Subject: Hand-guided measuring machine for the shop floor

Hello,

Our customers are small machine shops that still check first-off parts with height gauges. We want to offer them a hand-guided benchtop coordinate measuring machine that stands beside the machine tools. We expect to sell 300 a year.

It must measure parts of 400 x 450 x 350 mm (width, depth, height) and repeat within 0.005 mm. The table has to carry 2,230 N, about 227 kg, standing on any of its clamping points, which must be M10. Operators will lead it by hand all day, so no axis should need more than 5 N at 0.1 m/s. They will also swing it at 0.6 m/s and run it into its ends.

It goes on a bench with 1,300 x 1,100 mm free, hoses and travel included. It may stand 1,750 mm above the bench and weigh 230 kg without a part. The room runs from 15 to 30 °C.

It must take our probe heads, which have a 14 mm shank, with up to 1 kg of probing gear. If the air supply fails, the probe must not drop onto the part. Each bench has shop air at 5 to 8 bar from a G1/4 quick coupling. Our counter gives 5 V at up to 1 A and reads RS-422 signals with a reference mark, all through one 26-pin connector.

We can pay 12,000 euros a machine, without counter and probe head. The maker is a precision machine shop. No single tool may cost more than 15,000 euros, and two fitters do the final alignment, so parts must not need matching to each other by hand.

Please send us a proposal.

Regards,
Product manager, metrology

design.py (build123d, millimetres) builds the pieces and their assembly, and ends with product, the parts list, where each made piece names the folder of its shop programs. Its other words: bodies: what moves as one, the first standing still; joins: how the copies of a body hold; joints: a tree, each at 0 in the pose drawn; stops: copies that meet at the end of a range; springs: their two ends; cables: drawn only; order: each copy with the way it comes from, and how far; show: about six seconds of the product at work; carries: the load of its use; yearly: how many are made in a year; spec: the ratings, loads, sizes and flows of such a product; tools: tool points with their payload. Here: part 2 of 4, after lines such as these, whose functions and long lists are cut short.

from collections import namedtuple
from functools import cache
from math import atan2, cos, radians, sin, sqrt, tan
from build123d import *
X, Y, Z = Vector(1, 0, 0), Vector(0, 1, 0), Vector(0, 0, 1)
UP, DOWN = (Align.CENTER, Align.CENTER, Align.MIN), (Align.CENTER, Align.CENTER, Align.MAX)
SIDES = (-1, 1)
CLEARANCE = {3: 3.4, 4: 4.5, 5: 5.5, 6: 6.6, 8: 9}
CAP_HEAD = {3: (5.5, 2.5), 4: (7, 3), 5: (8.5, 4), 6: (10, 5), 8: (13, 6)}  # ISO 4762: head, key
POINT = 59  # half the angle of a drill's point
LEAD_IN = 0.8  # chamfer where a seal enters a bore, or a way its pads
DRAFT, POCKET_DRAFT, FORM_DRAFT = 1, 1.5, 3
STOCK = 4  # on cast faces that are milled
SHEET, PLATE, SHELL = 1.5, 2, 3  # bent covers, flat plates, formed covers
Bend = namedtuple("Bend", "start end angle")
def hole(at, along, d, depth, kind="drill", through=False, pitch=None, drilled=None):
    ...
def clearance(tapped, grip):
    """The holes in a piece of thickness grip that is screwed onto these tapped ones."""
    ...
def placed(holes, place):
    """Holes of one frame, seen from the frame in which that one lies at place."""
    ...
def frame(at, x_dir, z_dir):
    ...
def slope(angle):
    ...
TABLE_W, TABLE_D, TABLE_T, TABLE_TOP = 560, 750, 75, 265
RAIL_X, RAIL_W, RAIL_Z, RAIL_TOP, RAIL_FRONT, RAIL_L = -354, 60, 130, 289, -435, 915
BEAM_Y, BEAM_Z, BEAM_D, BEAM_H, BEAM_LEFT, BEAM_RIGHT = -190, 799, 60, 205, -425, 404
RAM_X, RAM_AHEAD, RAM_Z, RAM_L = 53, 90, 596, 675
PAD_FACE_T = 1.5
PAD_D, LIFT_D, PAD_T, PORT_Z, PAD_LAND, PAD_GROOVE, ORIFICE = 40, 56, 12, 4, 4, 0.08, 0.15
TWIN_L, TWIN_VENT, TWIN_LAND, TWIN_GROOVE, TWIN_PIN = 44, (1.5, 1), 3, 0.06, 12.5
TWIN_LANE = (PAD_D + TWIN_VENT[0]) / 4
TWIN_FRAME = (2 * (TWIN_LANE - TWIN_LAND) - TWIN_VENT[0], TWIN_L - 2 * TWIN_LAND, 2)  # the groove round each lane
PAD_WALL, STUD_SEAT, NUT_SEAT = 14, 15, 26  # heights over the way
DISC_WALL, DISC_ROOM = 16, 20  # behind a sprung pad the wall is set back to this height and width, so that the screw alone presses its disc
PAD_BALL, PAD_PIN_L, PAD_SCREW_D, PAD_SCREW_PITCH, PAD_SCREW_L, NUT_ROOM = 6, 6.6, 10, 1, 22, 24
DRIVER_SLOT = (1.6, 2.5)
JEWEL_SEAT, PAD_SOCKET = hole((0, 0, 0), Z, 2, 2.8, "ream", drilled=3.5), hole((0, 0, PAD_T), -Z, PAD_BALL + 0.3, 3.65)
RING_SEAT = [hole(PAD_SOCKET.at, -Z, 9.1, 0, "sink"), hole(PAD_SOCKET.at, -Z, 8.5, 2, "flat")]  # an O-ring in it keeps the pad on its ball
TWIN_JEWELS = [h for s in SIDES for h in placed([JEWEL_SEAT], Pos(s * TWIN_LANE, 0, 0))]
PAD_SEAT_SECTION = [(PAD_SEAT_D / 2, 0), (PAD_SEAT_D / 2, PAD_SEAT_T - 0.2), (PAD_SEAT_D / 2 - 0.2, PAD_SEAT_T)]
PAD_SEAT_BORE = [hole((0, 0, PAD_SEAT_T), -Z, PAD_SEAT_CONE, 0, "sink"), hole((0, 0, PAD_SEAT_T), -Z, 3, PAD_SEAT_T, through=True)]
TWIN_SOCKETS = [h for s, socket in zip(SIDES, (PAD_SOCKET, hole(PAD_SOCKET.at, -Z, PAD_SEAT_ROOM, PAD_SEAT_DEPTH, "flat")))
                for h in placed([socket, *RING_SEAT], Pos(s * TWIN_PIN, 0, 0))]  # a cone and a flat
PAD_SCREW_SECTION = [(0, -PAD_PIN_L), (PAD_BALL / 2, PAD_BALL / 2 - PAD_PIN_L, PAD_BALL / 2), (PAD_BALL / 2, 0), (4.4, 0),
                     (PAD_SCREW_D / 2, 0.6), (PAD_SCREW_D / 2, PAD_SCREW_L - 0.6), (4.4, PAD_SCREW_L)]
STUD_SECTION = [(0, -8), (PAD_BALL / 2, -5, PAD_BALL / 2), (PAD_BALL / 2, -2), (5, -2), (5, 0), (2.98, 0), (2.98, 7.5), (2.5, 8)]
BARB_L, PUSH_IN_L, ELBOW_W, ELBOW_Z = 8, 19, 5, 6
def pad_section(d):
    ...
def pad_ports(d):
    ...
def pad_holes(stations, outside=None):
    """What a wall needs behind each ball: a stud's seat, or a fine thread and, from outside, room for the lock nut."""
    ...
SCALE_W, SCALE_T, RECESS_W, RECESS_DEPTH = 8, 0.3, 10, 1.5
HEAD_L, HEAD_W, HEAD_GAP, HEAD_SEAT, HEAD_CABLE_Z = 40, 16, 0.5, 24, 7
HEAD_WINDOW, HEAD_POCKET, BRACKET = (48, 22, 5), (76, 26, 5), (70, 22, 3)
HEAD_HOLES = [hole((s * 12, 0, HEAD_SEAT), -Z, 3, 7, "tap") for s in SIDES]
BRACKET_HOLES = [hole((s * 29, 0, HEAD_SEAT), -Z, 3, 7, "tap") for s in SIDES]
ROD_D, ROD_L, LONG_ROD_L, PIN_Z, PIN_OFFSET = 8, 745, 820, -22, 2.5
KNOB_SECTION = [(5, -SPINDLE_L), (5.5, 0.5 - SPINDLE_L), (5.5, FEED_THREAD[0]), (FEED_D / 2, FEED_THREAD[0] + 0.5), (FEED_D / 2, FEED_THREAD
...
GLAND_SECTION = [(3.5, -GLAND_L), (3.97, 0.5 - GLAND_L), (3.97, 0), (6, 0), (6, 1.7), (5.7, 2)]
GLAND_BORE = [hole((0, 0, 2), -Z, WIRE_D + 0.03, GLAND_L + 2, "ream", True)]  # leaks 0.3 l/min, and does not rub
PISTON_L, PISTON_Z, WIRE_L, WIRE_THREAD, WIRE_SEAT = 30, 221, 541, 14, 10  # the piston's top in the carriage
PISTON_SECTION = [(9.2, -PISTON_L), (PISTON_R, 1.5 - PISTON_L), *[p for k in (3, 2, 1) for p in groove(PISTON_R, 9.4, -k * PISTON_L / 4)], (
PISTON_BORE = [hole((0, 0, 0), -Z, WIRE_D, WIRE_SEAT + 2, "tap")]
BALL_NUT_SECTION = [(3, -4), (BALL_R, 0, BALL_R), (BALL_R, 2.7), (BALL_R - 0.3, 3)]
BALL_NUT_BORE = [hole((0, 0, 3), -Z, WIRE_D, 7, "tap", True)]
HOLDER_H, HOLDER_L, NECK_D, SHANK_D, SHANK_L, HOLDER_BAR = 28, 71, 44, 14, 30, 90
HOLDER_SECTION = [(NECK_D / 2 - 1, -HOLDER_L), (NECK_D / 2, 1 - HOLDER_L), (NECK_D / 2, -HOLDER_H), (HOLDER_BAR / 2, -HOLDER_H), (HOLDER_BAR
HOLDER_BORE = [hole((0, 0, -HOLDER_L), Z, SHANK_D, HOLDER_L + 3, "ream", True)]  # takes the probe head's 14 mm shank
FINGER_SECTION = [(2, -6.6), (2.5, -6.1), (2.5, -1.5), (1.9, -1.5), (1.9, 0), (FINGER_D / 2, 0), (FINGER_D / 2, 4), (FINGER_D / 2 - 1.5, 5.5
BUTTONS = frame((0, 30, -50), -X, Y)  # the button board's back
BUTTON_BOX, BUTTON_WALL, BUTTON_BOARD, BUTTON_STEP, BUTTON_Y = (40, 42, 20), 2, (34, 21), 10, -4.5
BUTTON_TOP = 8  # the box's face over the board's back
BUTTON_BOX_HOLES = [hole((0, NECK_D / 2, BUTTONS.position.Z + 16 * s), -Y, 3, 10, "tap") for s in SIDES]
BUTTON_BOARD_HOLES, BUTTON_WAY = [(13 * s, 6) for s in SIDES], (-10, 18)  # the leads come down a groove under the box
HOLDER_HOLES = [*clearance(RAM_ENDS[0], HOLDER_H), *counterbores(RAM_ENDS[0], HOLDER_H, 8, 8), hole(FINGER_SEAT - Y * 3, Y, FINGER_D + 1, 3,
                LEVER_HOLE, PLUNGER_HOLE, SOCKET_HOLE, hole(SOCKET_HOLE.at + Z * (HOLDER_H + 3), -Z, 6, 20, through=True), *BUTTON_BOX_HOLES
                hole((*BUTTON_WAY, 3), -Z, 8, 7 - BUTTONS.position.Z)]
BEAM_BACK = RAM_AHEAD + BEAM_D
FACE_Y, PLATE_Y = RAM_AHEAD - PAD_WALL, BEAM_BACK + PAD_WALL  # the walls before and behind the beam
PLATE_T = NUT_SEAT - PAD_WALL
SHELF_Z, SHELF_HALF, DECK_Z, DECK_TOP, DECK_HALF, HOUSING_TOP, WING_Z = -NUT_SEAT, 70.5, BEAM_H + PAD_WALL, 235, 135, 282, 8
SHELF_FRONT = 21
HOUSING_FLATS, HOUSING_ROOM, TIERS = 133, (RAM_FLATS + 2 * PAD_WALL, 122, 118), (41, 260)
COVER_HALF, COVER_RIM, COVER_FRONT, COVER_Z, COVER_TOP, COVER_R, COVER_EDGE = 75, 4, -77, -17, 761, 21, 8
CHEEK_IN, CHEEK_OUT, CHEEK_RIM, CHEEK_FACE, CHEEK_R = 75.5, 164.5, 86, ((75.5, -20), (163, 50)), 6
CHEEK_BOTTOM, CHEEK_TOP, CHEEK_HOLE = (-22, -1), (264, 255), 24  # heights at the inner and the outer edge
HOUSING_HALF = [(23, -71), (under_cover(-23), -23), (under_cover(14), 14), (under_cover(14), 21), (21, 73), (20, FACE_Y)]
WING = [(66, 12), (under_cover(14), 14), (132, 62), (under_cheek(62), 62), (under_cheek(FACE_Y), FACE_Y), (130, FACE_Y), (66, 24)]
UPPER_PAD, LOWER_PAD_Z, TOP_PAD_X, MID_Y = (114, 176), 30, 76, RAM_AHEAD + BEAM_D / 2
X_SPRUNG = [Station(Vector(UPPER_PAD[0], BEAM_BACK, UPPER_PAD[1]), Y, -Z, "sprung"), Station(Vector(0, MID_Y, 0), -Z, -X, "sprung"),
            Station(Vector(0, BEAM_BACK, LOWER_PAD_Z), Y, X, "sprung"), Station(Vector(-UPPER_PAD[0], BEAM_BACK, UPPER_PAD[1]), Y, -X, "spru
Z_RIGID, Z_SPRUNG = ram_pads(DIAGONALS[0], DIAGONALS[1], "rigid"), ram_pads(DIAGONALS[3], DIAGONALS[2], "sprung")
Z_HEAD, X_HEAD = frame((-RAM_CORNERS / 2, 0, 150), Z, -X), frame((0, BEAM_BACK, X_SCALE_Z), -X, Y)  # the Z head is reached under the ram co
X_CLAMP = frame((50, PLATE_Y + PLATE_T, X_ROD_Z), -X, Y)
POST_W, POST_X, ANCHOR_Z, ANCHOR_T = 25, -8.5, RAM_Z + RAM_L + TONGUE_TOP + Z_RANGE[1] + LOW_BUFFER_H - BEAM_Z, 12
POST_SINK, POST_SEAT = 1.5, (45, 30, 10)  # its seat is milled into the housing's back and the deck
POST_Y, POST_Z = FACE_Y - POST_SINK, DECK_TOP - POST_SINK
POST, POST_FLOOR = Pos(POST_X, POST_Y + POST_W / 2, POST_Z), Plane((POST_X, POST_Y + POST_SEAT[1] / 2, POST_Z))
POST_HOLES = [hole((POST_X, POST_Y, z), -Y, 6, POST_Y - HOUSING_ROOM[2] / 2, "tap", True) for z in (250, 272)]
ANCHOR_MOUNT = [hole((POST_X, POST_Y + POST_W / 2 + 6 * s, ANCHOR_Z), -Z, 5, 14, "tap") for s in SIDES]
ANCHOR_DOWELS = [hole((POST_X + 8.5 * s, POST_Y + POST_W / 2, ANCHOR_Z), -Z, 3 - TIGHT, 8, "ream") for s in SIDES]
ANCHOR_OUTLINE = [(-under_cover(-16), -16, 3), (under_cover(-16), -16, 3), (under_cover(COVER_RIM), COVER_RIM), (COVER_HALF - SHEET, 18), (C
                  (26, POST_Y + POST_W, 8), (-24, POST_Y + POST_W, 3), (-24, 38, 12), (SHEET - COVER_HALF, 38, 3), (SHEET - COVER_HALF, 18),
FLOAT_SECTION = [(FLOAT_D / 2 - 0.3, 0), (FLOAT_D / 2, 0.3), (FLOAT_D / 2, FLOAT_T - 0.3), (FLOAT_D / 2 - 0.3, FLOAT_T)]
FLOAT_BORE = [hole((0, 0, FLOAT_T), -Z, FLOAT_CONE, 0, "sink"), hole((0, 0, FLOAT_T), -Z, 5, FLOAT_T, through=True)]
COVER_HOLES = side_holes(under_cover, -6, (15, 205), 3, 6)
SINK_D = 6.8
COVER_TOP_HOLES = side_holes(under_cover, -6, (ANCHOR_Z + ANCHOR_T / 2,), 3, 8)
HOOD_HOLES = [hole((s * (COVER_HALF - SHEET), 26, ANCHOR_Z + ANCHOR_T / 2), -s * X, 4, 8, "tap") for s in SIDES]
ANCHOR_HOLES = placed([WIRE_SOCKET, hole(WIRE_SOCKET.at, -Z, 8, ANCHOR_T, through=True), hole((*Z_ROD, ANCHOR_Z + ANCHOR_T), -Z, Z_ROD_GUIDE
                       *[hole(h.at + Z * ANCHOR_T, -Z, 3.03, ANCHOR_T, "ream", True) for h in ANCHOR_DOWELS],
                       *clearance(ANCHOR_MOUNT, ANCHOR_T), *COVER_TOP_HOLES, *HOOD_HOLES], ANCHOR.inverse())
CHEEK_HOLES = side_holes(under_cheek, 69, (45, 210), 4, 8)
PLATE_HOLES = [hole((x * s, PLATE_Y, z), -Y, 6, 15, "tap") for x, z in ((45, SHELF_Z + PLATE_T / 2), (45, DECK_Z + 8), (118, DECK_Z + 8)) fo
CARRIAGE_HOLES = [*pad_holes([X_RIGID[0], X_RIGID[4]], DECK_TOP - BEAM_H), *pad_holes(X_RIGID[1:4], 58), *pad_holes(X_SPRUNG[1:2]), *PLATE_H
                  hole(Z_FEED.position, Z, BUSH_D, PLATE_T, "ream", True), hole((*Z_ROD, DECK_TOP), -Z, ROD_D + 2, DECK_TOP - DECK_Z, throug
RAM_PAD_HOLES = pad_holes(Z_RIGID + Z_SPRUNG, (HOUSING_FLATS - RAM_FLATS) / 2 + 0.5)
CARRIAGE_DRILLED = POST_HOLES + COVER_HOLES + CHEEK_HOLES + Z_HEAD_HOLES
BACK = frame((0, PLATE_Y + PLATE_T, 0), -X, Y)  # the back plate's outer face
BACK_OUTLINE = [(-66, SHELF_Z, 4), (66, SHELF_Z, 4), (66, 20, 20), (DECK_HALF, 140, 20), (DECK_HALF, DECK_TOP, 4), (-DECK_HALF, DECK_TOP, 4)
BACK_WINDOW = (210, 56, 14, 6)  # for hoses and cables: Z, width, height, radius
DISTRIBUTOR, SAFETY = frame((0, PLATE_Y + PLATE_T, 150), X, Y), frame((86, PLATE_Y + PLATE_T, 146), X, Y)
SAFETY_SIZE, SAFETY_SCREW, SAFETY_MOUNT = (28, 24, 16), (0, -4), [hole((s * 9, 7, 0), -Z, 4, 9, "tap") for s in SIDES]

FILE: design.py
CASE_TOP, CASE_Z, CASE_HALF, CASE_STANDOFF, TOP_STANDOFF = 256.5, 14, 152, 55, 20  # the case's side stays 9 off the beam's end plate
CASE_Y = PLATE_Y + PLATE_T + CASE_STANDOFF + SHEET
CASE_HOLES = [hole((s * 78, PLATE_Y + PLATE_T, 108), -Y, 4, 8, "tap") for s in SIDES]
CASE_TOP_HOLES = [hole((s * 58, PLATE_Y + PLATE_T / 2, DECK_TOP), -Z, 4, 8, "tap") for s in SIDES]
BACK_HOLES = placed([*pad_holes(X_SPRUNG[:1] + X_SPRUNG[2:]), *clearance(PLATE_HOLES, PLATE_T), *placed(BRACKET_HOLES, X_HEAD), *placed(CLAMP_MOUNT, X_CLAMP),
                     *[h._replace(depth=PLATE_T, through=True) for h in placed(manifold_mount(CARRIAGE_PORTS), DISTRIBUTOR) + placed(SAFETY_MOUNT, SAFETY)],
                     *CASE_HOLES, *CASE_TOP_HOLES], BACK.inverse())
BACK_RELIEFS = placed([hole(s.at + s.normal * PAD_WALL, s.normal, DISC_ROOM, DISC_WALL - PAD_WALL, "flat") for s in X_SPRUNG[:1] + X_SPRUNG[2:]], BACK.inverse())
CARRIAGE_DISHED = X_SPRUNG[1:2] + Z_SPRUNG  # the sprung pads that lie on the casting
CASE_FLAT, CASE_GROMMET = Plane((0, CASE_Y, 0), X, -Y), (-45, 84, 25)
CASE_SIDE, CASE_HIGH = CASE_HALF - 2 * SHEET, CASE_TOP - 2 * SHEET
CASE_BENDS = [Bend((CASE_SIDE, CASE_Z), (CASE_SIDE, CASE_HIGH - 2), 90), Bend((-CASE_SIDE, CASE_HIGH - 2), (-CASE_SIDE, CASE_Z), 90),
              Bend((CASE_SIDE - 2, CASE_HIGH), (2 - CASE_SIDE, CASE_HIGH), 90)]

HOOD_Y, HOOD_LEAN = 157, 3.5  # the sheet hood behind the ram cover
HOOD_Z = CASE_TOP + 2 * SHEET - SHEET * sin(radians(HOOD_LEAN))
HOOD_L = (COVER_TOP - 2 * SHEET * (1 - sin(radians(HOOD_LEAN))) - HOOD_Z) / cos(radians(HOOD_LEAN))
HOOD_FLAT, HOOD_SIDE = Plane((0, HOOD_Y, HOOD_Z), X, (0, -cos(radians(HOOD_LEAN)), -sin(radians(HOOD_LEAN)))), COVER_HALF - 2 * SHEET
HOOD_BENDS = [Bend((2 - HOOD_SIDE, 0), (HOOD_SIDE - 2, 0), HOOD_LEAN - 90), Bend((HOOD_SIDE, 2), (HOOD_SIDE, HOOD_L - 2), 90),
              Bend((-HOOD_SIDE, HOOD_L - 2), (-HOOD_SIDE, 2), 90), Bend((HOOD_SIDE - 2, HOOD_L), (2 - HOOD_SIDE, HOOD_L), 90 - HOOD_LEAN)]
TRIM = frame((COVER_HALF - SHEET, 130, 351), Y, X)  # the counterbalance regulator
TRIM_NECK, TRIM_BODY, TRIM_KNOB_D, TRIM_KNOB = 20, 34, 39, (12, 53)
TRIM_KNOB_SECTION = [(TRIM_KNOB_D / 2 - 1, TRIM_KNOB[0]), (TRIM_KNOB_D / 2, TRIM_KNOB[0] + 1), (TRIM_KNOB_D / 2, TRIM_KNOB[1] - 3), (TRIM_KNOB_D / 2 - 3, TRIM_KNOB[1], 3)]
TRIM_KNOB_BORE = [hole((0, 0, TRIM_KNOB[0]), Z, TRIM_NECK + 2, 8, "flat"), hole((0, 0, TRIM_KNOB[0] + 8), Z, 6, 15, "ream")]
TRIM_FLAT, TRIM_SCREW_L = 2.5, 16
TRIM_SCREW_HOLE = hole((TRIM_KNOB_D / 2, 0, TRIM_KNOB[0] + 15), -X, 4, TRIM_KNOB_D / 2 - 3, "tap", True)  # from behind
LOOP_CLAMPS = {"X": (25, 4.1), "Z": (13, 4.1)}  # the room under each


# ================================================================ features
def outline(corners, plane=Plane.XY):
    """A sketch through corners (u, v) or (u, v, fillet radius)."""
    with BuildSketch(plane) as sketch:
        with BuildLine():
            Polyline([c[:2] for c in corners], close=True)
        make_face()
        for corner in corners:
            if len(corner) > 2:
                fillet(sketch.vertices().sort_by_distance(corner[:2])[0], corner[2])
    face = sketch.sketch.face()
    return Sketch([face if face.normal_at().dot(plane.z_dir) > 0 else -face])


def both_sides(half):
    return [*half, *[(-c[0], *c[1:]) for c in reversed(half)]]


def rounded(size, plane=Plane.XY):
    with BuildSketch(plane) as sketch:
        RectangleRounded(*size)
    return sketch.sketch


def rectangle(u0, u1, v0, v1, plane=Plane.XY, r=None):
    return outline([(u, v, r) if r else (u, v) for u, v in ((u0, v0), (u1, v0), (u1, v1), (u0, v1))], plane)


def section(points):
    """Half the section of a turned piece through (r, z), or (r, z, radius) after a convex arc."""
    with BuildSketch(Plane.XZ) as sketch:
        with BuildLine():
            corners = [(0, points[0][1])] * (points[0][0] > 0) + list(points) + [(0, points[-1][1])] * (points[-1][0] > 0)
            for a, b in zip(corners, corners[1:] + corners[:1]):
                RadiusArc(a[:2], b[:2], -b[2]) if len(b) > 2 else Line(a[:2], b[:2])
        make_face()
    return sketch.sketch


@cache
def hole_shape(d, depth, kind, through, pitch, drilled):
    r = d / 2
    if kind == "sink":
        points = [(0, -r), (r, 0), (r, 1)]
    elif through or kind in ("flat", "bore"):
        points = [(r, -depth - 1.5 * through), (r, 1)]
    else:
        core = r - {"tap": (pitch or 0) / 2, "ream": 0.04}.get(kind, 0)
        points = [(0, -drilled - core / slope(POINT)), (core, -drilled), *[(core, -depth), (r, -depth)] * (core < r), (r, 1)]
    return Solid.revolve(section(points).face(), 360, Axis.Z)


def drill(holes):
    if holes:
        add([Plane(h.at, z_dir=-h.along) * hole_shape(*h[2:]) for h in holes], mode=Mode.SUBTRACT)


def block(x0, x1, y0, y1, z0, z1, mode=Mode.ADD):
    with Locations((x0, y0, z0)):
        Box(x1 - x0, y1 - y0, z1 - z0, align=Align.MIN, mode=mode)


def boss(at, along, d, height, draft=POCKET_DRAFT):
    """A cast boss of diameter d at its face, which widens along its height."""
    with Locations(Plane(at, z_dir=along)):
        Cone(d / 2, d / 2 + height * slope(draft), height, align=UP)


def disc_dishes(stations):
    """What a core takes out of the wall behind these sprung pads."""
    with BuildPart() as dishes:
        for s in stations:
            boss(s.at + s.normal * DISC_WALL, -s.normal, DISC_ROOM, DISC_WALL - PAD_WALL + 1, draft=45)
    return dishes.part


def head_pocket(head):
    """The window for a read head, and the seat of its bracket."""
    extrude(rounded(HEAD_WINDOW, Plane(head)), amount=HEAD_SEAT, mode=Mode.SUBTRACT)
    extrude(rounded(HEAD_POCKET, Plane(head).offset(HEAD_SEAT)), amount=18, mode=Mode.SUBTRACT)


def bend_axes(flat, bend):
    start, end = flat.from_local_coords(bend.start), flat.from_local_coords(bend.end)
    edge = (end - start).normalized()
    return start, edge, edge.cross(flat.z_dir), (end - start).length


def flange_plane(flat, bend, t):
    """The underside of a flange: u runs back along the bend from its end, v away from it. The inside radius is t."""
    start, edge, out, length = bend_axes(flat, bend)
    axis = Axis(start + flat.z_dir * (2 * t if bend.angle > 0 else -t), -edge)
    turn = Axis((0, 0, 0), -edge)
    return Plane(axis.position + (start + edge * length - axis.position).rotate(turn, bend.angle), -edge, flat.z_dir.rotate(turn, bend.angle))


def fold(flat, bend, t, reach):
    """Adds a bend and its flange: reach is the flange's length, or the points of the piece that its free edge runs through."""
    start, edge, out, length = bend_axes(flat, bend)
    axis = Axis(start + flat.z_dir * (2 * t if bend.angle > 0 else -t), -edge if bend.angle > 0 else edge)
    revolve(rectangle(0, length, 0, t, Plane(start, edge, out)), axis, abs(bend.angle))
    plane = flange_plane(flat, bend, t)
    free = [(length, reach, 2), (0, reach, 2)] if isinstance(reach, (int, float)) else [tuple(plane.to_local_coords(Vector(p)))[:2] for p in reach]
    if abs(free[0][0] - length) > abs(free[-1][0] - length):
        free.reverse()
    extrude(outline([(0, 0), (length, 0), *free], plane), amount=t)


def turned(points, holes=()):
    with BuildPart() as piece:
        revolve(section(points), Axis.Z)
        drill(holes)
    return piece.part


# ================================================================ base and table
@cache
def base_casting():
    """An open-webbed tray, parted at its underside."""
    bottom, height = Plane.XY.offset(BASE_Z), BASE_TOP - BASE_Z
    inset = BASE_WALL + height * slope(DRAFT)
    xs, ys = (BASE_LEFT + inset - RIB_T / 2, *RIBS_X, BASE_RIGHT - inset + RIB_T / 2), (inset - BASE_Y - RIB_T / 2, *RIBS_Y, BASE_Y - inset + RIB_T / 2)
    with BuildPart() as casting:
        extrude(outline([(BASE_LEFT, -BASE_Y), (FRONT_RIGHT, -BASE_Y, 5), (FRONT_RIGHT, FRONT_T - BASE_Y, 5), (BASE_RIGHT, FRONT_T - BASE_Y, 10),
                         (BASE_RIGHT, BASE_Y, 10), (BASE_LEFT, BASE_Y)], bottom), amount=height, taper=DRAFT)
        extrude(rectangle(xs[0] + RIB_T / 2, xs[-1] - RIB_T / 2, ys[0] + RIB_T / 2, ys[-1] - RIB_T / 2, Plane.XY.offset(BASE_TOP), 14),
                amount=RIB_TOP - BASE_TOP, taper=POCKET_DRAFT, mode=Mode.SUBTRACT)
        for x0, x1 in zip(xs, xs[1:]):
            for y0, y1 in zip(ys, ys[1:]):
                gap = RIB_T / 2 + (BASE_TOP - RIB_TOP) * slope(POCKET_DRAFT)
                with BuildPart(mode=Mode.SUBTRACT) as pocket:
                    extrude(rectangle(x0 + gap, x1 - gap, y0 + gap, y1 - gap, Plane.XY.offset(RIB_TOP), 16), amount=BASE_Z + BASE_FLOOR - RIB_TOP, taper=POCKET_DRAFT)
                    fillet(pocket.faces().sort_by(Axis.Z)[0].edges(), 4)
            extrude(rounded((*FLOOR_WINDOW, 30), Plane(((x0 + x1) / 2, 0, BASE_Z))), amount=BASE_FLOOR, taper=-3, mode=Mode.SUBTRACT)
        for y in RAIL_POSTS:  # posts that the guide rail is bolted to
            extrude(rectangle(RAIL_SEAT_X - STOCK - 1, BASE_LEFT + 20, y - EAR_T / 2, y + EAR_T / 2, bottom, 4), amount=height, taper=DRAFT)
        for y in (RAIL_POSTS[0], RAIL_POSTS[-1]):  # ears that it lies on
            extrude(rectangle(FRONT_LEFT, BASE_LEFT, y - EAR_T / 2, y + EAR_T / 2, bottom, 4), amount=RAIL_Z + 3 - BASE_Z, taper=DRAFT)
        for h in SUPPORT_HOLES:
            extrude(rectangle(BASE_RIGHT - 8, SUPPORT_POST_X, h.at.Y - 15, h.at.Y + 15, bottom, 6), amount=SUPPORT_Z + 3 - BASE_Z, taper=DRAFT)
        for h in FOOT_HOLES + TIP_HOLES + TABLE_HOLES + HOLD_HOLES:
            boss(h.at, -Z, 32, h.at.Z - BASE_Z - 2)
        for h in TABLE_PINS + TABLE_BUFFERS:
            boss(h.at, -Z, 18, height - 2, DRAFT)
        for gap in SPANNER_GAPS:
            extrude(rectangle(*gap, Plane.XY.offset(BASE_TOP)), amount=RIB_TOP - BASE_TOP, taper=POCKET_DRAFT, mode=Mode.SUBTRACT)
    return casting.part


def make_base():
    with BuildPart() as base:
        add(base_casting())
        block(FRONT_LEFT, RAIL_SEAT_X, -BASE_Y, BASE_Y, RAIL_Z, BASE_TOP, Mode.SUBTRACT)  # seat of the guide rail
        block(FRONT_LEFT, RAIL_SEAT_X, RIBS_Y[0] - EAR_T, RIBS_Y[1] + EAR_T, POST_RELIEF, RAIL_Z, Mode.SUBTRACT)
        block(SUPPORT_X, SUPPORT_POST_X, SUPPORT_FRONT, BASE_Y, SUPPORT_Z, BASE_TOP, Mode.SUBTRACT)  # seat of the support rail
        drill(BASE_HOLES)
    return base.part


def make_guide_rail():
    with BuildPart() as rail:
        block(-RAIL_W / 2, RAIL_W / 2, RAIL_FRONT, RAIL_FRONT + RAIL_L, 0, RAIL_TOP - RAIL_Z)
        chamfer(rail.faces().sort_by(Axis.Y)[-1].edges(), LEAD_IN)
        z = Y_SCALE_Z - RAIL_Z
        extrude(rounded((Y_SCALE[1] + 20, RECESS_W, 4), Plane((-RAIL_W / 2, Y_SCALE[0] + Y_SCALE[1] / 2, z), Y, X)), amount=RECESS_DEPTH, mode=Mode.SUBTRACT)
        drill(placed(RAIL_BOLTS, GUIDE_RAIL.inverse()))
    return rail.part


def make_support_rail():
    with BuildPart() as rail:
        block(0, SUPPORT_W, SUPPORT_FRONT, SUPPORT_FRONT + SUPPORT_L, 0, SUPPORT_T)
        chamfer(rail.faces().sort_by(Axis.Y)[-1].edges().filter_by(Axis.X), LEAD_IN)
        drill(placed(SUPPORT_BOLTS, SUPPORT_RAIL.inverse()))
    return rail.part


def make_table():
    with BuildPart() as table:
        Box(TABLE_W, TABLE_D, TABLE_T, align=UP)
        chamfer(table.edges(), 2)
        mouths = [((x, y, TABLE_T), -Z) for x, y in INSERTS] + [((h.at.X, h.at.Y, 0), Z) for h in HOLD_HOLES]
        drill([hole(at, along, INSERT_D + BOND_GAP, INSERT_L + INSERT_SUNK, "flat") for at, along in mouths])
        left, right, rear = [(h.at.X, h.at.Y, 0) for h in TABLE_HOLES]
        drill([hole(left, Z, SEAT_D + BOND_GAP, SEAT_L, "flat"), hole(rear, Z, SEAT_D + SEAT_FLOAT, SEAT_L, "flat")])
        with BuildSketch(Plane(right)):
            SlotOverall(SEAT_D + SEAT_FLOAT, SEAT_D + BOND_GAP)
        extrude(amount=SEAT_L, mode=Mode.SUBTRACT)
        drill([hole((h.at.X, h.at.Y, 0), Z, h.d + 2, 10, "flat") for h in TABLE_PINS])
    return table.part


@cache
def make_table_insert():
    return turned(INSERT_SECTION, INSERT_BORE)


@cache
def make_table_seat():
    return turned(SEAT_SECTION, SEAT_SOCKET)


@cache
def make_levelling_screw():
    across, start, end = LEVEL_FLATS
    with BuildPart() as screw:
        revolve(section(LEVEL_SECTION), Axis.Z)
        for x in (-across / 2 - 3, across / 2):
            block(x, x + 3, -LEVEL_D, LEVEL_D, start, end, Mode.SUBTRACT)
    return screw.part


@cache
def make_foot_disc():
    return turned(FOOT_SECTION, FOOT_SOCKET)


@cache
def make_isolation_pad():
    with BuildPart() as pad:
        extrude(rounded((ISOLATOR_W, ISOLATOR_W, ISOLATOR_R)), amount=ISOLATOR_T)
    return pad.part


# ================================================================ air pads
def scribed(depth):
    """The section of a groove, from a pad's face."""
    return [(-2 * depth, -depth), (2 * depth, -depth), (0, depth)]


def bonded(pad, keep):
    """A pad's metal lies above the bond, its graphite face below."""
    with BuildPart() as piece:
        add(pad)
        split(bisect_by=Plane.XY.offset(PAD_FACE_T), keep=keep)
    return piece.part


def air_pad(d):
    """A scribed cross leads the air from the jewel to a ring groove."""
    ring, vee = d / 2 - PAD_LAND, scribed(PAD_GROOVE)
    with BuildPart() as pad:
        revolve(section(pad_section(d)), Axis.Z)
        revolve(outline([(ring + u, v) for u, v in vee], Plane.XZ), Axis.Z, mode=Mode.SUBTRACT)
        for plane in (Plane.XZ, Plane.YZ):
            extrude(outline(vee, plane), amount=ring + PAD_GROOVE / 4, both=True, mode=Mode.SUBTRACT)
        drill([JEWEL_SEAT, PAD_SOCKET, *RING_SEAT, *pad_ports(d)])
    return pad.part


@cache
def make_air_pad():
    return bonded(air_pad(PAD_D), Keep.TOP)


@cache
def make_air_pad_face():
    return bonded(air_pad(PAD_D), Keep.BOTTOM)


@cache
def make_lifting_pad():
    return bonded(air_pad(LIFT_D), Keep.TOP)


@cache
def make_lifting_pad_face():
    return bonded(air_pad(LIFT_D), Keep.BOTTOM)


def twin_pad():
    """A vent parts the two lanes, so that each bears by itself."""
    (width, length, _), vee = TWIN_FRAME, scribed(TWIN_GROOVE)
    with BuildPart() as pad:
        Box(PAD_D, TWIN_L, PAD_T, align=UP)
        Box(TWIN_VENT[0], TWIN_L, TWIN_VENT[1], align=UP, mode=Mode.SUBTRACT)
        drill(pad_ports(PAD_D) + TWIN_JEWELS + TWIN_SOCKETS)
        for x in (-TWIN_LANE, TWIN_LANE):
            sweep(outline(vee, Plane((x + width / 2, 0, 0), X, -Y)), rounded(TWIN_FRAME, Plane((x, 0, 0))).wire(), mode=Mode.SUBTRACT)
            for plane, span in ((Plane.XZ, length), (Plane.YZ, width)):
                extrude(outline(vee, Plane((x, 0, 0), plane.x_dir, plane.z_dir)), amount=span / 2 + TWIN_GROOVE / 4, both=True, mode=Mode.SUBTRACT)
    return pad.part


def make_twin_pad():
    return bonded(twin_pad(), Keep.TOP)


def make_twin_pad_face():
    return bonded(twin_pad(), Keep.BOTTOM)


def make_pad_seat():
    return turned(PAD_SEAT_SECTION, PAD_SEAT_BORE)


@cache
def make_pad_screw():
    with BuildPart() as screw:
        revolve(section(PAD_SCREW_SECTION), Axis.Z)
        with Locations((0, 0, PAD_SCREW_L)):
            Box(2 * PAD_SCREW_D, *DRIVER_SLOT, align=DOWN, mode=Mode.SUBTRACT)
    return screw.part


@cache
def make_ball_stud():
    return turned(STUD_SECTION)


# ================================================================ bridge
def drafted_slab(corners, x_out, x_in, radius):
    """A side outline drawn both ways from the left leg's parting, its two faces rounded."""
    with BuildPart() as slab:
        for x in (x_out, x_in):
            extrude(outline(corners, Plane.YZ.offset(LEG_PARTING)), amount=x - LEG_PARTING, taper=DRAFT)
        ends = slab.faces().filter_by(Plane.YZ)
        fillet([e for f in ends for e in f.edges() if radius(e.center())], max(radius(e.center()) for f in ends for e in f.edges()))
    return slab.part

@cache
def left_leg_outside():
    foot = [(FOOT_FRONT - STOCK, FOOT_Z - STOCK), (FOOT_BACK + STOCK, FOOT_Z - STOCK), (FOOT_BACK + STOCK, FOOT_TOP), (FOOT_FRONT - STOCK, FOOT_TOP)]
    with BuildPart() as outside:
        add(drafted_slab(foot, -FOOT_HALF, FOOT_HALF, lambda p: FOOT_R * (p.Z > FOOT_TOP - 5)))
        add(drafted_slab(COLUMN_SIDE, COLUMN_OUT, COLUMN_IN, lambda p: COLUMN_R * (FOOT_TOP < p.Z < BEAM_Z)))
        fillet(outside.edges().sort_by_distance((COLUMN_IN, 0, FOOT_TOP))[0], 4)
    return outside.part


@cache
def left_leg_room():
    """The tunnel over the rail, its bays, the hollow column and the service window."""
    half = RAIL_W / 2 + PAD_WALL
    with BuildPart() as room:
        extrude(outline([(-half, FOOT_Z - 10), (half, FOOT_Z - 10), (half, RAIL_TOP + PAD_WALL, 4), (-half, RAIL_TOP + PAD_WALL, 4)], Plane.XZ.offset(10 - FOOT_FRONT)),
                amount=FOOT_FRONT - FOOT_BACK - 20)
        add(disc_dishes(LEFT_SPRUNG))
        for y0, y1 in BAYS:
            with BuildPart() as bay:
                extrude(rectangle(LEG_WALL - FOOT_HALF, FOOT_HALF - LEG_WALL, y0, y1, Plane.XY.offset(FOOT_Z - 10), 8), amount=FOOT_TOP - FOOT_Z)
                fillet(bay.faces().sort_by(Axis.Z)[-1].edges(), 5)
        with BuildPart() as column:
            extrude(outline(COLUMN_ROOM, Plane.YZ.offset(COLUMN_OUT + LEG_WALL)), amount=COLUMN_IN - COLUMN_OUT - 2 * LEG_WALL)
            fillet([e for f in column.faces().filter_by(Plane.YZ) for e in f.edges() if e.center().Z > 300], 3)
        extrude(rounded(SERVICE_WINDOW, Plane(SERVICE).offset(2)), amount=-LEG_WALL - 4)
    return room.part


def make_left_leg():
    with BuildPart() as leg:
        add(left_leg_outside())
        add(left_leg_room(), mode=Mode.SUBTRACT)
        block(-FOOT_HALF, FOOT_HALF, FOOT_FRONT, FOOT_BACK, FOOT_Z, BEAM_Z, Mode.INTERSECT)  # milled ends, sole and top
        block(-FOOT_HALF, FOOT_HALF, -5, SWITCH_SEAT_Y, SWITCH_SEAT_Z, BEAM_Z, Mode.SUBTRACT)  # seat of the switch plate
        extrude(rounded(SWITCH_WINDOW, Plane(SWITCHES * Pos(*tuple(VALVES[1].position)[:2]))), amount=-11, mode=Mode.SUBTRACT)
        head_pocket(Y_HEAD)
        drill(LEFT_MILLED + LEFT_DRILLED)
    return leg.part


@cache
def right_leg_casting():
    """A ribbed channel, open to the back, that ends in a jaw round the support rail."""
    with BuildPart() as casting:
        for y in (0, RIGHT_DEPTHS[0] + 2):
            extrude(outline(RIGHT_FRONT, Plane.XZ.offset(-RIGHT_PARTING)), amount=RIGHT_PARTING - y, taper=DRAFT)
        fillet(casting.faces().sort_by(Axis.Y)[0].edges(), 3)
        with BuildPart(mode=Mode.SUBTRACT) as pocket:
            extrude(outline(RIGHT_ROOM, Plane.XZ.offset(-LEG_WALL)), amount=-RIGHT_DEPTHS[0], taper=-POCKET_DRAFT)
            fillet(pocket.faces().sort_by(Axis.Y)[0].edges(), 3)
        for h in placed(RIGHT_COVER_HOLES, RIGHT_BACK):
            boss(h.at + Y * 2, -Y, 12, h.at.Y - 2)
            left, right = (THROAT + 6, -12) if h.at.Z < TOE_TOP else (6 - RIGHT_W, KNEE[0] * max(0, 1 - h.at.Z / 690) - 4)
            extrude(rectangle(left, right, h.at.Z - 4, h.at.Z + 4, Plane.XZ.offset(-6)), amount=-26, taper=POCKET_DRAFT)
        split(bisect_by=Plane(RIGHT_BACK), keep=Keep.BOTTOM)
    return casting.part


def make_right_leg():
    end, depth, r = JAW_SEAT
    with BuildPart() as leg:
        add(right_leg_casting())
        split(bisect_by=Plane.XY.offset(BEAM_Z), keep=Keep.BOTTOM)
        for station in RIGHT_RIGID + RIGHT_SPRUNG:  # seats of the lock nuts
            with BuildSketch(Plane.XZ.offset(-depth)):
                with Locations((end - 25, (station.at + station.normal * (NUT_SEAT + r)).Z)):
                    SlotCenterToCenter(50, 2 * r)
            extrude(amount=-RIGHT_DEPTHS[0], mode=Mode.SUBTRACT)
        drill(RIGHT_DRILLED)
    return leg.part


def beam_cells():
    return [rectangle(BEAM_WALL, BEAM_D - BEAM_WALL, z, z + BEAM_CELL, Plane.YZ.offset(BEAM_LEFT), 3) for z in (BEAM_FLANGE + k * (BEAM_CELL + BEAM_WEB) for k in range(3))]


def make_beam():
    with BuildPart() as beam:
        block(BEAM_LEFT, BEAM_RIGHT, 0, BEAM_D, 0, BEAM_H)
        chamfer(beam.faces().sort_by(Axis.X)[-1].edges(), LEAD_IN)
        for cell in beam_cells():
            extrude(cell, amount=BEAM_RIGHT - BEAM_LEFT, mode=Mode.SUBTRACT)
        for width, depth in ((RECESS_W, RECESS_DEPTH), COVER_STEP):  # for the scale and its cover
            block(BEAM_LEFT, BEAM_RIGHT, BEAM_D - depth, BEAM_D, X_SCALE_Z - width / 2, X_SCALE_Z + width / 2, Mode.SUBTRACT)
        drill(KEY_HOLES + BEAM_DRILLED)
    return beam.part


def beam_end(side):
    with BuildPart() as plate:
        extrude(outline(END_OUTLINES[side], END_FLATS[side]), amount=END_T)
        drill(clearance(BEAM_ENDS[side], END_T) + END_DRILLED[side])
    return plate.part


def make_left_beam_end():
    return beam_end(0)


def make_right_beam_end():
    return beam_end(1)


def make_cable_track():
    with BuildPart() as track:
        extrude(outline([p for bend in TRACK_BENDS for p in bend[:2]], TRACK_FLAT), amount=SHEET)
        low, *ramp = TRACK_MOUTH
        front = zip((BEAM_LEFT - END_T, *ramp, BEAM_RIGHT + END_T), (low, low, TRACK_LIP, TRACK_LIP))
        for bend, reach in zip(TRACK_BENDS, ([(x, 0, TRACK_Z + z) for x, z in front], TRACK_LIP - 2 * SHEET)):
            fold(TRACK_FLAT, bend, SHEET, reach)
        drill(clearance(TRACK_HOLES[0] + TRACK_HOLES[1], SHEET))
    return track.part


def make_scale_cover():
    with BuildPart() as cover:
        Box(BEAM_RIGHT - BEAM_LEFT - 1, *SCALE_COVER, align=UP)
    return cover.part


@cache
def make_foot_end_plate():
    half, top, notch = END_PLATE_HALF, END_PLATE_TOP - FOOT_Z, RAIL_W / 2 + 2
    with BuildPart() as plate:
        extrude(outline([(-half, 0, 2), (-notch, 0, 2), (-notch, RAIL_TOP + 2 - FOOT_Z, 2), (notch, RAIL_TOP + 2 - FOOT_Z, 2), (notch, 0, 2), (half, 0, 2),
                         (half, top, END_PLATE_R), (-half, top, END_PLATE_R)]), amount=PLATE)
        drill(clearance(END_PLATE_HOLES, PLATE))
    return plate.part


def make_switch_plate():
    with BuildPart() as plate:
        extrude(rounded(SWITCH_SIZE), amount=PLATE)
        drill(clearance(SWITCH_HOLES, PLATE) + [hole(valve.position, -Z, VALVE_D + 0.4, PLATE, through=True) for valve in VALVES])
    return plate.part


def make_access_plate():
    with BuildPart() as plate:
        extrude(rounded(ACCESS_SIZE), amount=PLATE)
        drill(clearance(ACCESS_HOLES, PLATE))
    return plate.part


def make_service_cover():
    inside = placed(manifold_mount(LEG_PORTS), MANIFOLD_ON_COVER) + placed(JUNCTION_MOUNT, BOARD_ON_COVER)
    with BuildPart() as cover:
        extrude(rounded(SERVICE_SIZE), amount=PLATE)
        drill([hole((h.at.X, h.at.Y, PLATE), -Z, CLEARANCE[h.d], PLATE, through=True) for h in SERVICE_HOLES + inside])
    return cover.part


def make_right_leg_cover():
    with BuildPart() as cover:
        extrude(outline([(*corner, 4) for corner in RIGHT_COVER]), amount=PLATE)
        drill(clearance(RIGHT_COVER_HOLES, PLATE))
    return cover.part


def make_clamp_arm():
    with BuildPart() as arm:
        extrude(outline(ARM_SECTION, Plane.XZ.offset(-ARM_ENDS[1])), amount=ARM_ENDS[1] - ARM_ENDS[0])
        drill(ARM_MILLED + ARM_DRILLED)
    return arm.part


def manifold(ports):
    with BuildPart() as bar:
        Box(manifold_length(ports), MANIFOLD_W, MANIFOLD_H, align=UP)
        drill(manifold_inlets(ports) + manifold_outlets(ports) + clearance(manifold_mount(ports), MANIFOLD_H))
    return bar.part


def make_manifold():
    return manifold(LEG_PORTS)


def make_distributor():
    return manifold(CARRIAGE_PORTS)


def make_junction_board():
    with BuildPart() as board:
        extrude(rounded((*JUNCTION_SIZE, 2)), amount=BOARD_T)
        drill([hole(h.at + Z * BOARD_T, -Z, 3.2, BOARD_T, through=True) for h in JUNCTION_MOUNT])
    return board.part


@cache
def make_head_bracket():
    with BuildPart() as bracket:
        with BuildSketch(Plane.XY.offset(HEAD_SEAT)):
            RectangleRounded(*BRACKET)
            with Locations([(h.at.X, 0) for h in HEAD_HOLES]):
                Circle(CLEARANCE[3] / 2, mode=Mode.SUBTRACT)
            with Locations([(h.at.X, 0) for h in BRACKET_HOLES]):  # slots, to align the head by its signal
                SlotCenterToCenter(2, CLEARANCE[3], rotation=90, mode=Mode.SUBTRACT)
        extrude(amount=PLATE)
    return bracket.part


# ================================================================ fine feeds and clamps
@cache
def make_feed_knob():
    return turned(KNOB_SECTION, [*KNOB_BORE, PIN_SPOT, *KNOB_PIN_HOLE])


@cache
def make_feed_bush():
    return turned(BUSH_SECTION, BUSH_BORE)


@cache
def make_feed_rod():
    return turned(rod_section(ROD_L))


def make_long_feed_rod():
    return turned(rod_section(LONG_ROD_L))


@cache
def make_clamp_body():
    with BuildPart() as body:
        Box(CLAMP_L, CLAMP_W, CLAMP_H, align=UP)
        extrude(outline(both_sides(VEE_HALF), Plane((0, 0, CLAMP_ROD_Z), Y, X)), amount=CLAMP_L, both=True, mode=Mode.SUBTRACT)
        drill(CLAMP_HOLES)
    return body.part


@cache
def make_clamp_piston():
    return turned(CLAMP_PISTON_SECTION, CLAMP_PISTON_BORE)


@cache
def make_clamp_spring():
    with BuildPart() as spring:
        with BuildSketch():
            Circle(CLAMP_SPRING["outer"] / 2)
            Circle(CLAMP_SPRING["outer"] / 2 - CLAMP_SPRING["wire"], mode=Mode.SUBTRACT)
        extrude(amount=CLAMP_SPRING["fitted_length"])
    return spring.part


@cache
def make_clamp_cap():
    with BuildPart() as cap:
        extrude(rounded((CLAMP_L, CLAMP_W, 2)), amount=CLAMP_CAP_T)
        drill(clearance(CLAMP_MOUNT, CLAMP_CAP_T) + [hole((0, 0, CLAMP_CAP_T), -Z, 3, CLAMP_CAP_T, through=True)])  # screws and vent
    return cap.part


# ================================================================ carriage
def housing_room(z):
    return outline([(*c, 5) for c in octagon(*HOUSING_ROOM)], Plane.XY.offset(z))


@cache
def carriage_body():
    """The housing round the ram, two wings to the front pads, a deck over the beam and a shelf under it."""
    with BuildPart() as body:
        with BuildPart():
            extrude(outline(WING, Plane.XY.offset(WING_Z)), amount=DECK_TOP - WING_Z)
            split(bisect_by=Plane((0, FACE_Y, WING_Z), X, (0, sin(radians(POCKET_DRAFT)), cos(radians(POCKET_DRAFT)))))
            with Locations(Plane((UPPER_PAD[0], FACE_Y, UPPER_PAD[1]), z_dir=-Y)):
                Cone(19, 18, 34, align=UP)
            mirror(about=Plane.YZ)
        extrude(outline(both_sides([*WING[1:5], (DECK_HALF + 3, FACE_Y + 14, 10), (DECK_HALF, PLATE_Y)]), Plane.XY.offset(DECK_Z)), amount=DECK_TOP - DECK_Z)
        split(bisect_by=Plane((0, FACE_Y, DECK_TOP), X, (0, -sin(radians(DRAFT)), cos(radians(DRAFT)))), keep=Keep.BOTTOM)
        extrude(outline(both_sides(HOUSING_HALF), Plane.XY.offset(SHELF_Z + PLATE_T)), amount=HOUSING_TOP - SHELF_Z - PLATE_T)
        block(-SHELF_HALF, SHELF_HALF, SHELF_FRONT, PLATE_Y, SHELF_Z, SHELF_Z + PLATE_T)
        extrude(housing_room(SHELF_Z), amount=HOUSING_TOP - SHELF_Z, mode=Mode.SUBTRACT)
        add(disc_dishes(CARRIAGE_DISHED), mode=Mode.SUBTRACT)
    return body.part


def make_carriage():
    with BuildPart() as carriage:
        add(carriage_body())
        head_pocket(Z_HEAD)
        extrude(rounded(POST_SEAT, POST_FLOOR), amount=HOUSING_TOP - POST_Z, mode=Mode.SUBTRACT)
        drill(CARRIAGE_HOLES + RAM_PAD_HOLES + CARRIAGE_DRILLED)
    return carriage.part


def make_back_plate():
    height, *window = BACK_WINDOW
    with BuildPart() as plate:
        extrude(outline(BACK_OUTLINE), amount=-PLATE_T)
        extrude(rounded(window, Plane((0, height, 0))), amount=-PLATE_T, mode=Mode.SUBTRACT)
        head_pocket(BACK.inverse() * X_HEAD)
        drill(BACK_RELIEFS + BACK_HOLES)
    return plate.part


def post_holes():
    return placed(clearance(POST_HOLES, POST_W) + ANCHOR_MOUNT + ANCHOR_DOWELS, POST.inverse())


def make_anchor_post():
    with BuildPart() as post:
        Box(POST_W, POST_W, ANCHOR_Z - POST_Z, align=UP)
        drill(post_holes())
    return post.part


def make_anchor_arm():
    with BuildPart() as arm:
        extrude(outline(ANCHOR_OUTLINE), amount=ANCHOR_T)
        drill(ANCHOR_HOLES)
    return arm.part


def make_anchor_seat():
    return turned(FLOAT_SECTION, FLOAT_BORE)


def make_piston():
    return turned(PISTON_SECTION, PISTON_BORE)


def make_piston_wire():
    with BuildPart() as wire:
        Cylinder(WIRE_D / 2, WIRE_L, align=UP)
    return wire.part


def make_ball_nut():
    return turned(BALL_NUT_SECTION, BALL_NUT_BORE)


def ram_cover_form(inset, past=0):
    """The ram cover's outside, or what lies inset under it; past runs it on beyond its rim."""
    half, rim = COVER_HALF - inset + past * slope(FORM_DRAFT), COVER_RIM + past
    with BuildPart() as form:
        extrude(rectangle(-half, half, COVER_Z - 40, COVER_TOP + half - COVER_HALF, Plane.XZ.offset(-rim)), amount=rim - COVER_FRONT - inset, taper=FORM_DRAFT)
        fillet(form.faces().sort_by(Axis.Y)[0].edges().filter_by(Axis.Z), COVER_R - inset)
        fillet([e for e in form.faces().sort_by(Axis.Z)[-1].edges() if e.center().Y < rim - 1], COVER_EDGE - inset)
    return form.part


def ram_cover_holes():
    tapped = COVER_HOLES + COVER_TOP_HOLES
    return clearance(tapped, SHELL) + [hole(h.at - h.along * SHELL, h.along, SINK_D, 0, "sink") for h in tapped]


def make_ram_cover():
    with BuildPart() as cover:
        add(ram_cover_form(0))
        add(ram_cover_form(SHELL, 5), mode=Mode.SUBTRACT)
        split(bisect_by=Plane.XY.offset(COVER_Z))
        drill(ram_cover_holes())
    return cover.part


def cheek_form(inset, past=0):
    """The right cheek's outside, or what lies inset under it, run on past its inner edge."""
    run, grow = 25 / (CHEEK_OUT - CHEEK_IN), past * slope(FORM_DRAFT) - inset
    low, high = ([a - (b - a) * run + s * grow, b + s * grow] for s, (a, b) in zip(SIDES, (CHEEK_BOTTOM, CHEEK_TOP)))
    inner, outer = Vector(CHEEK_FACE[0]), Vector(CHEEK_FACE[1])
    normal = (outer - inner).cross(Z).normalized()
    with BuildPart() as form:
        extrude(outline([(CHEEK_IN - 25, low[0]), (CHEEK_OUT + grow, low[1]), (CHEEK_OUT + grow, high[1]), (CHEEK_IN - 25, high[0])], Plane.XZ.offset(-CHEEK_RIM - past)),
                amount=150, taper=FORM_DRAFT)
        split(bisect_by=Plane(inner - normal * inset, z_dir=normal), keep=Keep.BOTTOM)
        fillet([e for e in form.edges() if e.center().Y < CHEEK_RIM + past - 1], CHEEK_R - inset)
    return form.part


def cheek_holes(side):
    """Two screws; on the left also the hole that reaches the pad screw which squares Z to Y."""
    return clearance([h for h in CHEEK_HOLES if h.at.X * side > 0], SHELL) + [hole((-UPPER_PAD[0], -5, UPPER_PAD[1]), Y, CHEEK_HOLE, 35, through=True)] * (side < 0)


def cheek(side):
    with BuildPart() as shell:
        add(cheek_form(0))
        add(cheek_form(SHELL, 5), mode=Mode.SUBTRACT)
        split(bisect_by=Plane.YZ.offset(CHEEK_IN))
        if side < 0:
            mirror(about=Plane.YZ, mode=Mode.REPLACE)
        drill(cheek_holes(side))
    return shell.part


def make_left_cheek():
    return cheek(-1)


def make_right_cheek():
    return cheek(1)

def make_carriage_case():
    """The cover behind the beam; its sides are slotted for the X rod, its top for the hood."""
    front, rod_y, back = CHEEK_RIM + 1, RAM_AHEAD + X_ROD_Y, BEAM_BACK + 2
    side = [(back, CASE_Z), (back, X_ROD_Z - 7), (rod_y + 7, X_ROD_Z - 7), (rod_y + 7, X_ROD_Z + 7), (back, X_ROD_Z + 7), (back, BEAM_H + 2), (front, BEAM_H + 2), (front, CASE_HIGH - 2)]
    top = [(CASE_SIDE - 2, front), (COVER_HALF - 2, front), (COVER_HALF - 2, HOOD_Y - 3)]
    x, z, d = CASE_GROMMET
    screw = (SAFETY * Pos(*SAFETY_SCREW)).position
    with BuildPart() as case:
        extrude(outline([p for bend in (CASE_BENDS[0], CASE_BENDS[2], CASE_BENDS[1]) for p in bend[:2]], CASE_FLAT), amount=SHEET)
        for bend in CASE_BENDS[:2]:
            fold(CASE_FLAT, bend, SHEET, [(0, y, z) for y, z in side])
        fold(CASE_FLAT, CASE_BENDS[2], SHEET, [(x, y, 0) for x, y in both_sides(top)])
        drill(clearance([h._replace(at=h.at + Y * CASE_STANDOFF) for h in CASE_HOLES] + [h._replace(at=h.at + Z * TOP_STANDOFF) for h in CASE_TOP_HOLES], SHEET))
        drill([hole((x, CASE_Y, z), -Y, d, SHEET, through=True), hole((screw.X, CASE_Y, screw.Z), -Y, 12, SHEET, through=True)])
    return case.part


def make_ram_hood():
    """Closes the ram cover behind, and carries the counterbalance regulator."""
    foot, right, left, top = HOOD_BENDS
    front, low, high = COVER_RIM + 0.5, HOOD_Z + 2, COVER_TOP - 2 * SHEET
    side = [(0, CHEEK_RIM, low), (0, CHEEK_RIM, DECK_TOP + 1), (0, front, DECK_TOP + 1), (0, front, high)]
    with BuildPart() as hood:
        extrude(outline([p for bend in (foot, right, top, left) for p in bend[:2]], HOOD_FLAT), amount=SHEET)
        fold(HOOD_FLAT, foot, SHEET, 20)
        for bend in (right, left):
            fold(HOOD_FLAT, bend, SHEET, side)
        fold(HOOD_FLAT, top, SHEET, [(s * (HOOD_SIDE - 2), front, 0) for s in SIDES])
        drill(clearance(HOOD_HOLES + [h._replace(at=h.at + Z * (TOP_STANDOFF + SHEET)) for h in CASE_TOP_HOLES], SHEET))
        drill([hole(TRIM.position, X, TRIM_NECK + 0.5, SHEET, through=True)])
    return hood.part


def make_trim_knob():
    return turned(TRIM_KNOB_SECTION, [*TRIM_KNOB_BORE, TRIM_SCREW_HOLE])


# ================================================================ ram
def ram_room():
    return outline([(*c, 3) for c in octagon(*RAM_ROOM)])


def make_ram():
    with BuildPart() as ram:
        extrude(outline(octagon(RAM_FLATS, RAM_CORNERS)), amount=RAM_L)
        chamfer(ram.faces().sort_by(Axis.Z)[0].edges().sort_by(SortBy.LENGTH)[-4:], LEAD_IN)
        extrude(ram_room(), amount=RAM_L, mode=Mode.SUBTRACT)
        extrude(rounded((Z_SCALE[1] + 20, RECESS_W, 4), Plane(Z_TAPE)), amount=RECESS_DEPTH, mode=Mode.SUBTRACT)
        drill(RAM_ENDS[0] + RAM_ENDS[1])
    return ram.part


def cap_outline():
    corners, reach = octagon(RAM_FLATS, RAM_CORNERS), RAM_FLATS / sqrt(2)
    return outline([*corners[:3], (TONGUE[1], reach - TONGUE[1], 10), (TONGUE[1], TONGUE[2]), (TONGUE[0], TONGUE[2]), (TONGUE[0], RAM_CORNERS / 2, 10), *corners[4:]])


def make_ram_cap():
    start, width, depth = CAP_SLOT
    with BuildPart() as cap:
        extrude(cap_outline(), amount=CAP_H)
        block(*TONGUE[:2], 38, TONGUE[2], CAP_H, TONGUE_TOP)  # carries the upper clamp and the buffer
        with BuildSketch(Plane(DIAGONALS[3] * (start + 15), DIAGONALS[3], Z)):
            SlotCenterToCenter(30, width)
        extrude(amount=depth, mode=Mode.SUBTRACT)
        drill(CAP_HOLES)
    return cap.part


def make_cylinder():
    with BuildPart() as tube:
        with BuildSketch():
            Circle(CYLINDER_D / 2)
            Circle(CYLINDER_REAMED / 2, mode=Mode.SUBTRACT)
        extrude(amount=-CYLINDER_L)
        drill([CYLINDER_MOUTH])
    return tube.part


def make_wire_gland():
    return turned(GLAND_SECTION, GLAND_BORE)


def make_probe_holder():
    with BuildPart() as holder:
        revolve(section(HOLDER_SECTION), Axis.Z)
        extrude(outline(octagon(RAM_FLATS, RAM_CORNERS)), amount=HOLDER_L, both=True, mode=Mode.INTERSECT)
        drill(HOLDER_BORE + HOLDER_HOLES)
    return holder.part


def make_finger_pad():
    return turned(FINGER_SECTION)


def make_button_box():
    """Hugs the back of the holder's neck; the board is screwed in from the open side."""
    width, height, depth = BUTTON_BOX
    top, neck = BUTTON_TOP, NECK_D / 2 - BUTTONS.position.Y
    with BuildPart() as box:
        extrude(rounded((width, height, 4), Plane.XY.offset(top)), amount=-depth - 6)
        chamfer(box.faces().sort_by(Axis.Z)[-1].edges(), 1)
        extrude(rounded((width - 2 * BUTTON_WALL, height - 2 * BUTTON_WALL, 2), Plane.XY.offset(top - BUTTON_WALL)), amount=-depth - 6, mode=Mode.SUBTRACT)
        with Locations([(x, y, BOARD_T) for x, y in BUTTON_BOARD_HOLES]):
            Cylinder(2.8, top - BOARD_T - 1, align=UP)
        screws = placed(BUTTON_BOX_HOLES, BUTTONS.inverse())
        with Locations([(0, h.at.Y, top - 1) for h in screws]):
            Cylinder(3.8, depth, align=DOWN)
        with Locations(Plane((0, 0, neck - NECK_D / 2), X, Y)):
            Cylinder(NECK_D / 2, 2 * height, mode=Mode.SUBTRACT)
        drill(clearance(screws, top - neck) + [hole((x, y, BOARD_T), Z, 1.7, 5.2, "flat") for x, y in BUTTON_BOARD_HOLES])
        drill([hole((BUTTON_STEP * k, BUTTON_Y, top), -Z, 4.2, BUTTON_WALL, through=True) for k in (-1, 0, 1)])
    return box.part


def make_button_board():
    with BuildPart() as board:
        extrude(rounded((*BUTTON_BOARD, 1)), amount=BOARD_T)
        drill([hole((x, y, BOARD_T), -Z, 2.2, BOARD_T, through=True) for x, y in BUTTON_BOARD_HOLES])
    return board.part


# ================================================================ standard parts
def hexagon(af, z0, z1, mode=Mode.ADD):
    with BuildSketch(Plane.XY.offset(z0)) as sketch:
        RegularPolygon(af / 2, 6, major_radius=False)
    extrude(sketch.sketch, amount=z1 - z0, mode=mode)


def shank(d, length):
    return [(d * 0.39, -length), (d / 2, d * 0.11 - length)]


def socket_screw(points, key, top, depth):
    with BuildPart() as screw:
        revolve(section(points), Axis.Z)
        hexagon(key, top - depth, top, Mode.SUBTRACT)
    return screw.part


@cache
def make_cap_screw(d, length):
    head, key = CAP_HEAD[d]
    return socket_screw([*shank(d, length), (d / 2, 0), (head / 2, 0), (head / 2, 0.9 * d), (head / 2 - 0.1 * d, d)], key, d, 0.55 * d)


@cache
def make_button_screw(d, length):
    return socket_screw([*shank(d, length), (d / 2, 0), (0.95 * d, 0), (0.95 * d, 0.08 * d), (0.39 * d, 0.55 * d, d)], {3: 2, 4: 2.5, 5: 3}[d], 0.55 * d, 0.33 * d)


@cache
def make_countersunk_screw():
    return socket_screw([*shank(3, 8), (1.5, -1.86), (3.36, 0)], 2, 0, 1.1)


@cache
def make_set_screw(d, length):
    return socket_screw([*shank(d, length), (d / 2, 0)], d / 2, 0, d / 2)


@cache
def make_tapping_screw():
    with BuildPart() as screw:
        revolve(section([(0.2, -6.5), (1.1, -4.7), (1.1, 0), (2.1, 0), (2.1, 1), (1.4, 1.8)]), Axis.Z)
        with Locations((0, 0, 1.8)), PolarLocations(0, 2, angular_range=180):
            Box(2, 0.5, 1, align=DOWN, mode=Mode.SUBTRACT)
    return screw.part


@cache
def make_hex_bolt(d, length, af, head):
    with BuildPart() as bolt:
        revolve(section([*shank(d, length), (d / 2, 0)]), Axis.Z)
        hexagon(af, 0, head)
    return bolt.part


@cache
def make_washer():
    return turned([(10, 0), (10, HOLD_WASHER)], [hole((0, 0, HOLD_WASHER), -Z, 10.5, HOLD_WASHER, through=True)])


@cache
def make_nut(d, af, height):
    corner = af / sqrt(3) + 0.01
    rise = (corner - af / 2) * slope(30)
    with BuildPart() as nut:
        hexagon(af, 0, height)
        revolve(section([(af / 2, 0), (corner, rise), (corner, height - rise), (af / 2, height)]), Axis.Z, mode=Mode.INTERSECT)
        Cylinder(d / 2, height, align=UP, mode=Mode.SUBTRACT)
    return nut.part


@cache
def make_dowel(d, length):
    return turned([(0.4 * d, 0), (d / 2, 0.1 * d), (d / 2, length - 0.1 * d), (0.4 * d, length)])


@cache
def make_standoff(d, af, length, stud):
    with BuildPart() as standoff:
        hexagon(af, 0, length)
        if stud:
            Cylinder(d / 2, stud, align=DOWN)
        drill([hole((0, 0, length), -Z, d, min(length, 10), "flat")])
    return standoff.part


@cache
def make_o_ring(bore):
    with BuildPart() as ring:
        Torus(bore / 2 + 0.75, 0.75)
    return ring.part


@cache
def make_disc_springs(outside, inside, t, height, count):
    """An odd number of discs, stacked alternately; the first stands on its outer edge."""
    big, small, land, top = outside / 2, inside / 2, 0.3, count * height
    rims = [p for z in (k * height for k in range(1, count, 2)) for p in ((small + land, z), (big, z + height - t), (big, z + height + t))]
    bores = [(big + small - r, top - z) for r, z in rims]
    with BuildPart() as stack:
        revolve(outline([(big - land, 0), (big, 0), (big, t), *rims, (small + land, top), (small, top), (small, top - t), *bores], Plane.XZ), Axis.Z)
    return stack.part


@cache
def make_restrictor():
    """Lies level with the bottom of the grooves."""
    return turned([(0.98, PAD_GROOVE), (0.98, 2.2), (0.8, 2.5)], [hole((0, 0, PAD_GROOVE), Z, ORIFICE, 2.5, through=True)])


def nipple(at, along, hose=3):
    """A barb on a fitting or valve."""
    r = hose / 2
    add(Plane(at, z_dir=along) * turned([(r - 0.4, 0), (r - 0.4, BARB_L - 3), (r - 0.1, BARB_L - 3), (r - 0.5, BARB_L)], [hole((0, 0, BARB_L), -Z, hose - 1.8, BARB_L, "flat")]))


@cache
def make_hose_barb(thread, af, hose):
    with BuildPart() as barb:
        nipple((0, 0, 0), Z, hose)
        hexagon(af, 0, 2.5)
        Cylinder(thread / 2, thread, align=DOWN)
        Cylinder((hose - 1.8) / 2, 20, mode=Mode.SUBTRACT)
    return barb.part


def make_elbow_barb():
    with BuildPart() as elbow:
        nipple((-ELBOW_W / 2, 0, ELBOW_Z), -X)
        Box(ELBOW_W, ELBOW_W, ELBOW_Z + ELBOW_W / 2, align=UP)
        Cylinder(1.5, 3, align=DOWN)
        drill([hole((0, 0, -3), Z, 1.6, ELBOW_Z + 4, "flat"), hole((-ELBOW_W / 2, 0, ELBOW_Z), X, 1.2, ELBOW_W / 2, "flat")])
    return elbow.part


@cache
def make_running_nipple():
    return turned([(6.2, -9), (6.58, -8.5), (6.58, 8.5), (6.2, 9)], [hole((0, 0, 9), -Z, 8, 18, through=True)])


def make_loop_clamp(width, height):
    with BuildPart() as clamp:
        block(-width / 2 - 7, width / 2 + 7, -8, 8, 0, 1)
        block(-width / 2 - 2, width / 2 + 2, -6, 6, 0, height + 1.5)
        block(-width / 2, width / 2, -8, 8, 0, height, Mode.SUBTRACT)
    return clamp.part


def make_lead_grommet():
    """Fills the mouth of the cap's slot."""
    _, width, depth = CAP_SLOT
    with BuildPart() as grommet:
        Box(depth + 0.3, width + 0.3, 4, align=DOWN)
        Cylinder(1.5, 12, mode=Mode.SUBTRACT)
    return grommet.part


@cache
def make_push_in(thread, length, af, tube):
    with BuildPart() as fitting:
        revolve(section([*shank(thread, length), (thread / 2, 0), (tube / 2 + 2.9, 0), (tube / 2 + 2.9, PUSH_IN_L - 3), (tube / 2 + 1, PUSH_IN_L - 2.5),
                         (tube / 2 + 1, PUSH_IN_L - 1), (tube / 2 + 2, PUSH_IN_L - 1), (tube / 2 + 2, PUSH_IN_L)]), Axis.Z)
        hexagon(af, 0, 4)
        drill([hole((0, 0, PUSH_IN_L), -Z, tube + 0.2, 15, "flat"), hole((0, 0, 4), -Z, 2.5, 4 + length, through=True)])
    return fitting.part


@cache
def make_buffer(d, height, thread, length):
    return turned([*shank(thread, length), (thread / 2, 0), (d / 2, 0), (d / 2, height - 1), (d / 2 - 1, height, 1)])


@cache
def make_grommet(d, wall, bore):
    """Lies in a hole of diameter d in a wall from z = 0 down."""
    return turned([(d / 2 + 1, -wall - 2), (d / 2 + 1.5, -wall), (d / 2, -wall), (d / 2, 0), (d / 2 + 2.5, 0), (d / 2 + 2, 2)], [hole((0, 0, 2), -Z, bore, wall + 4, through=True)])
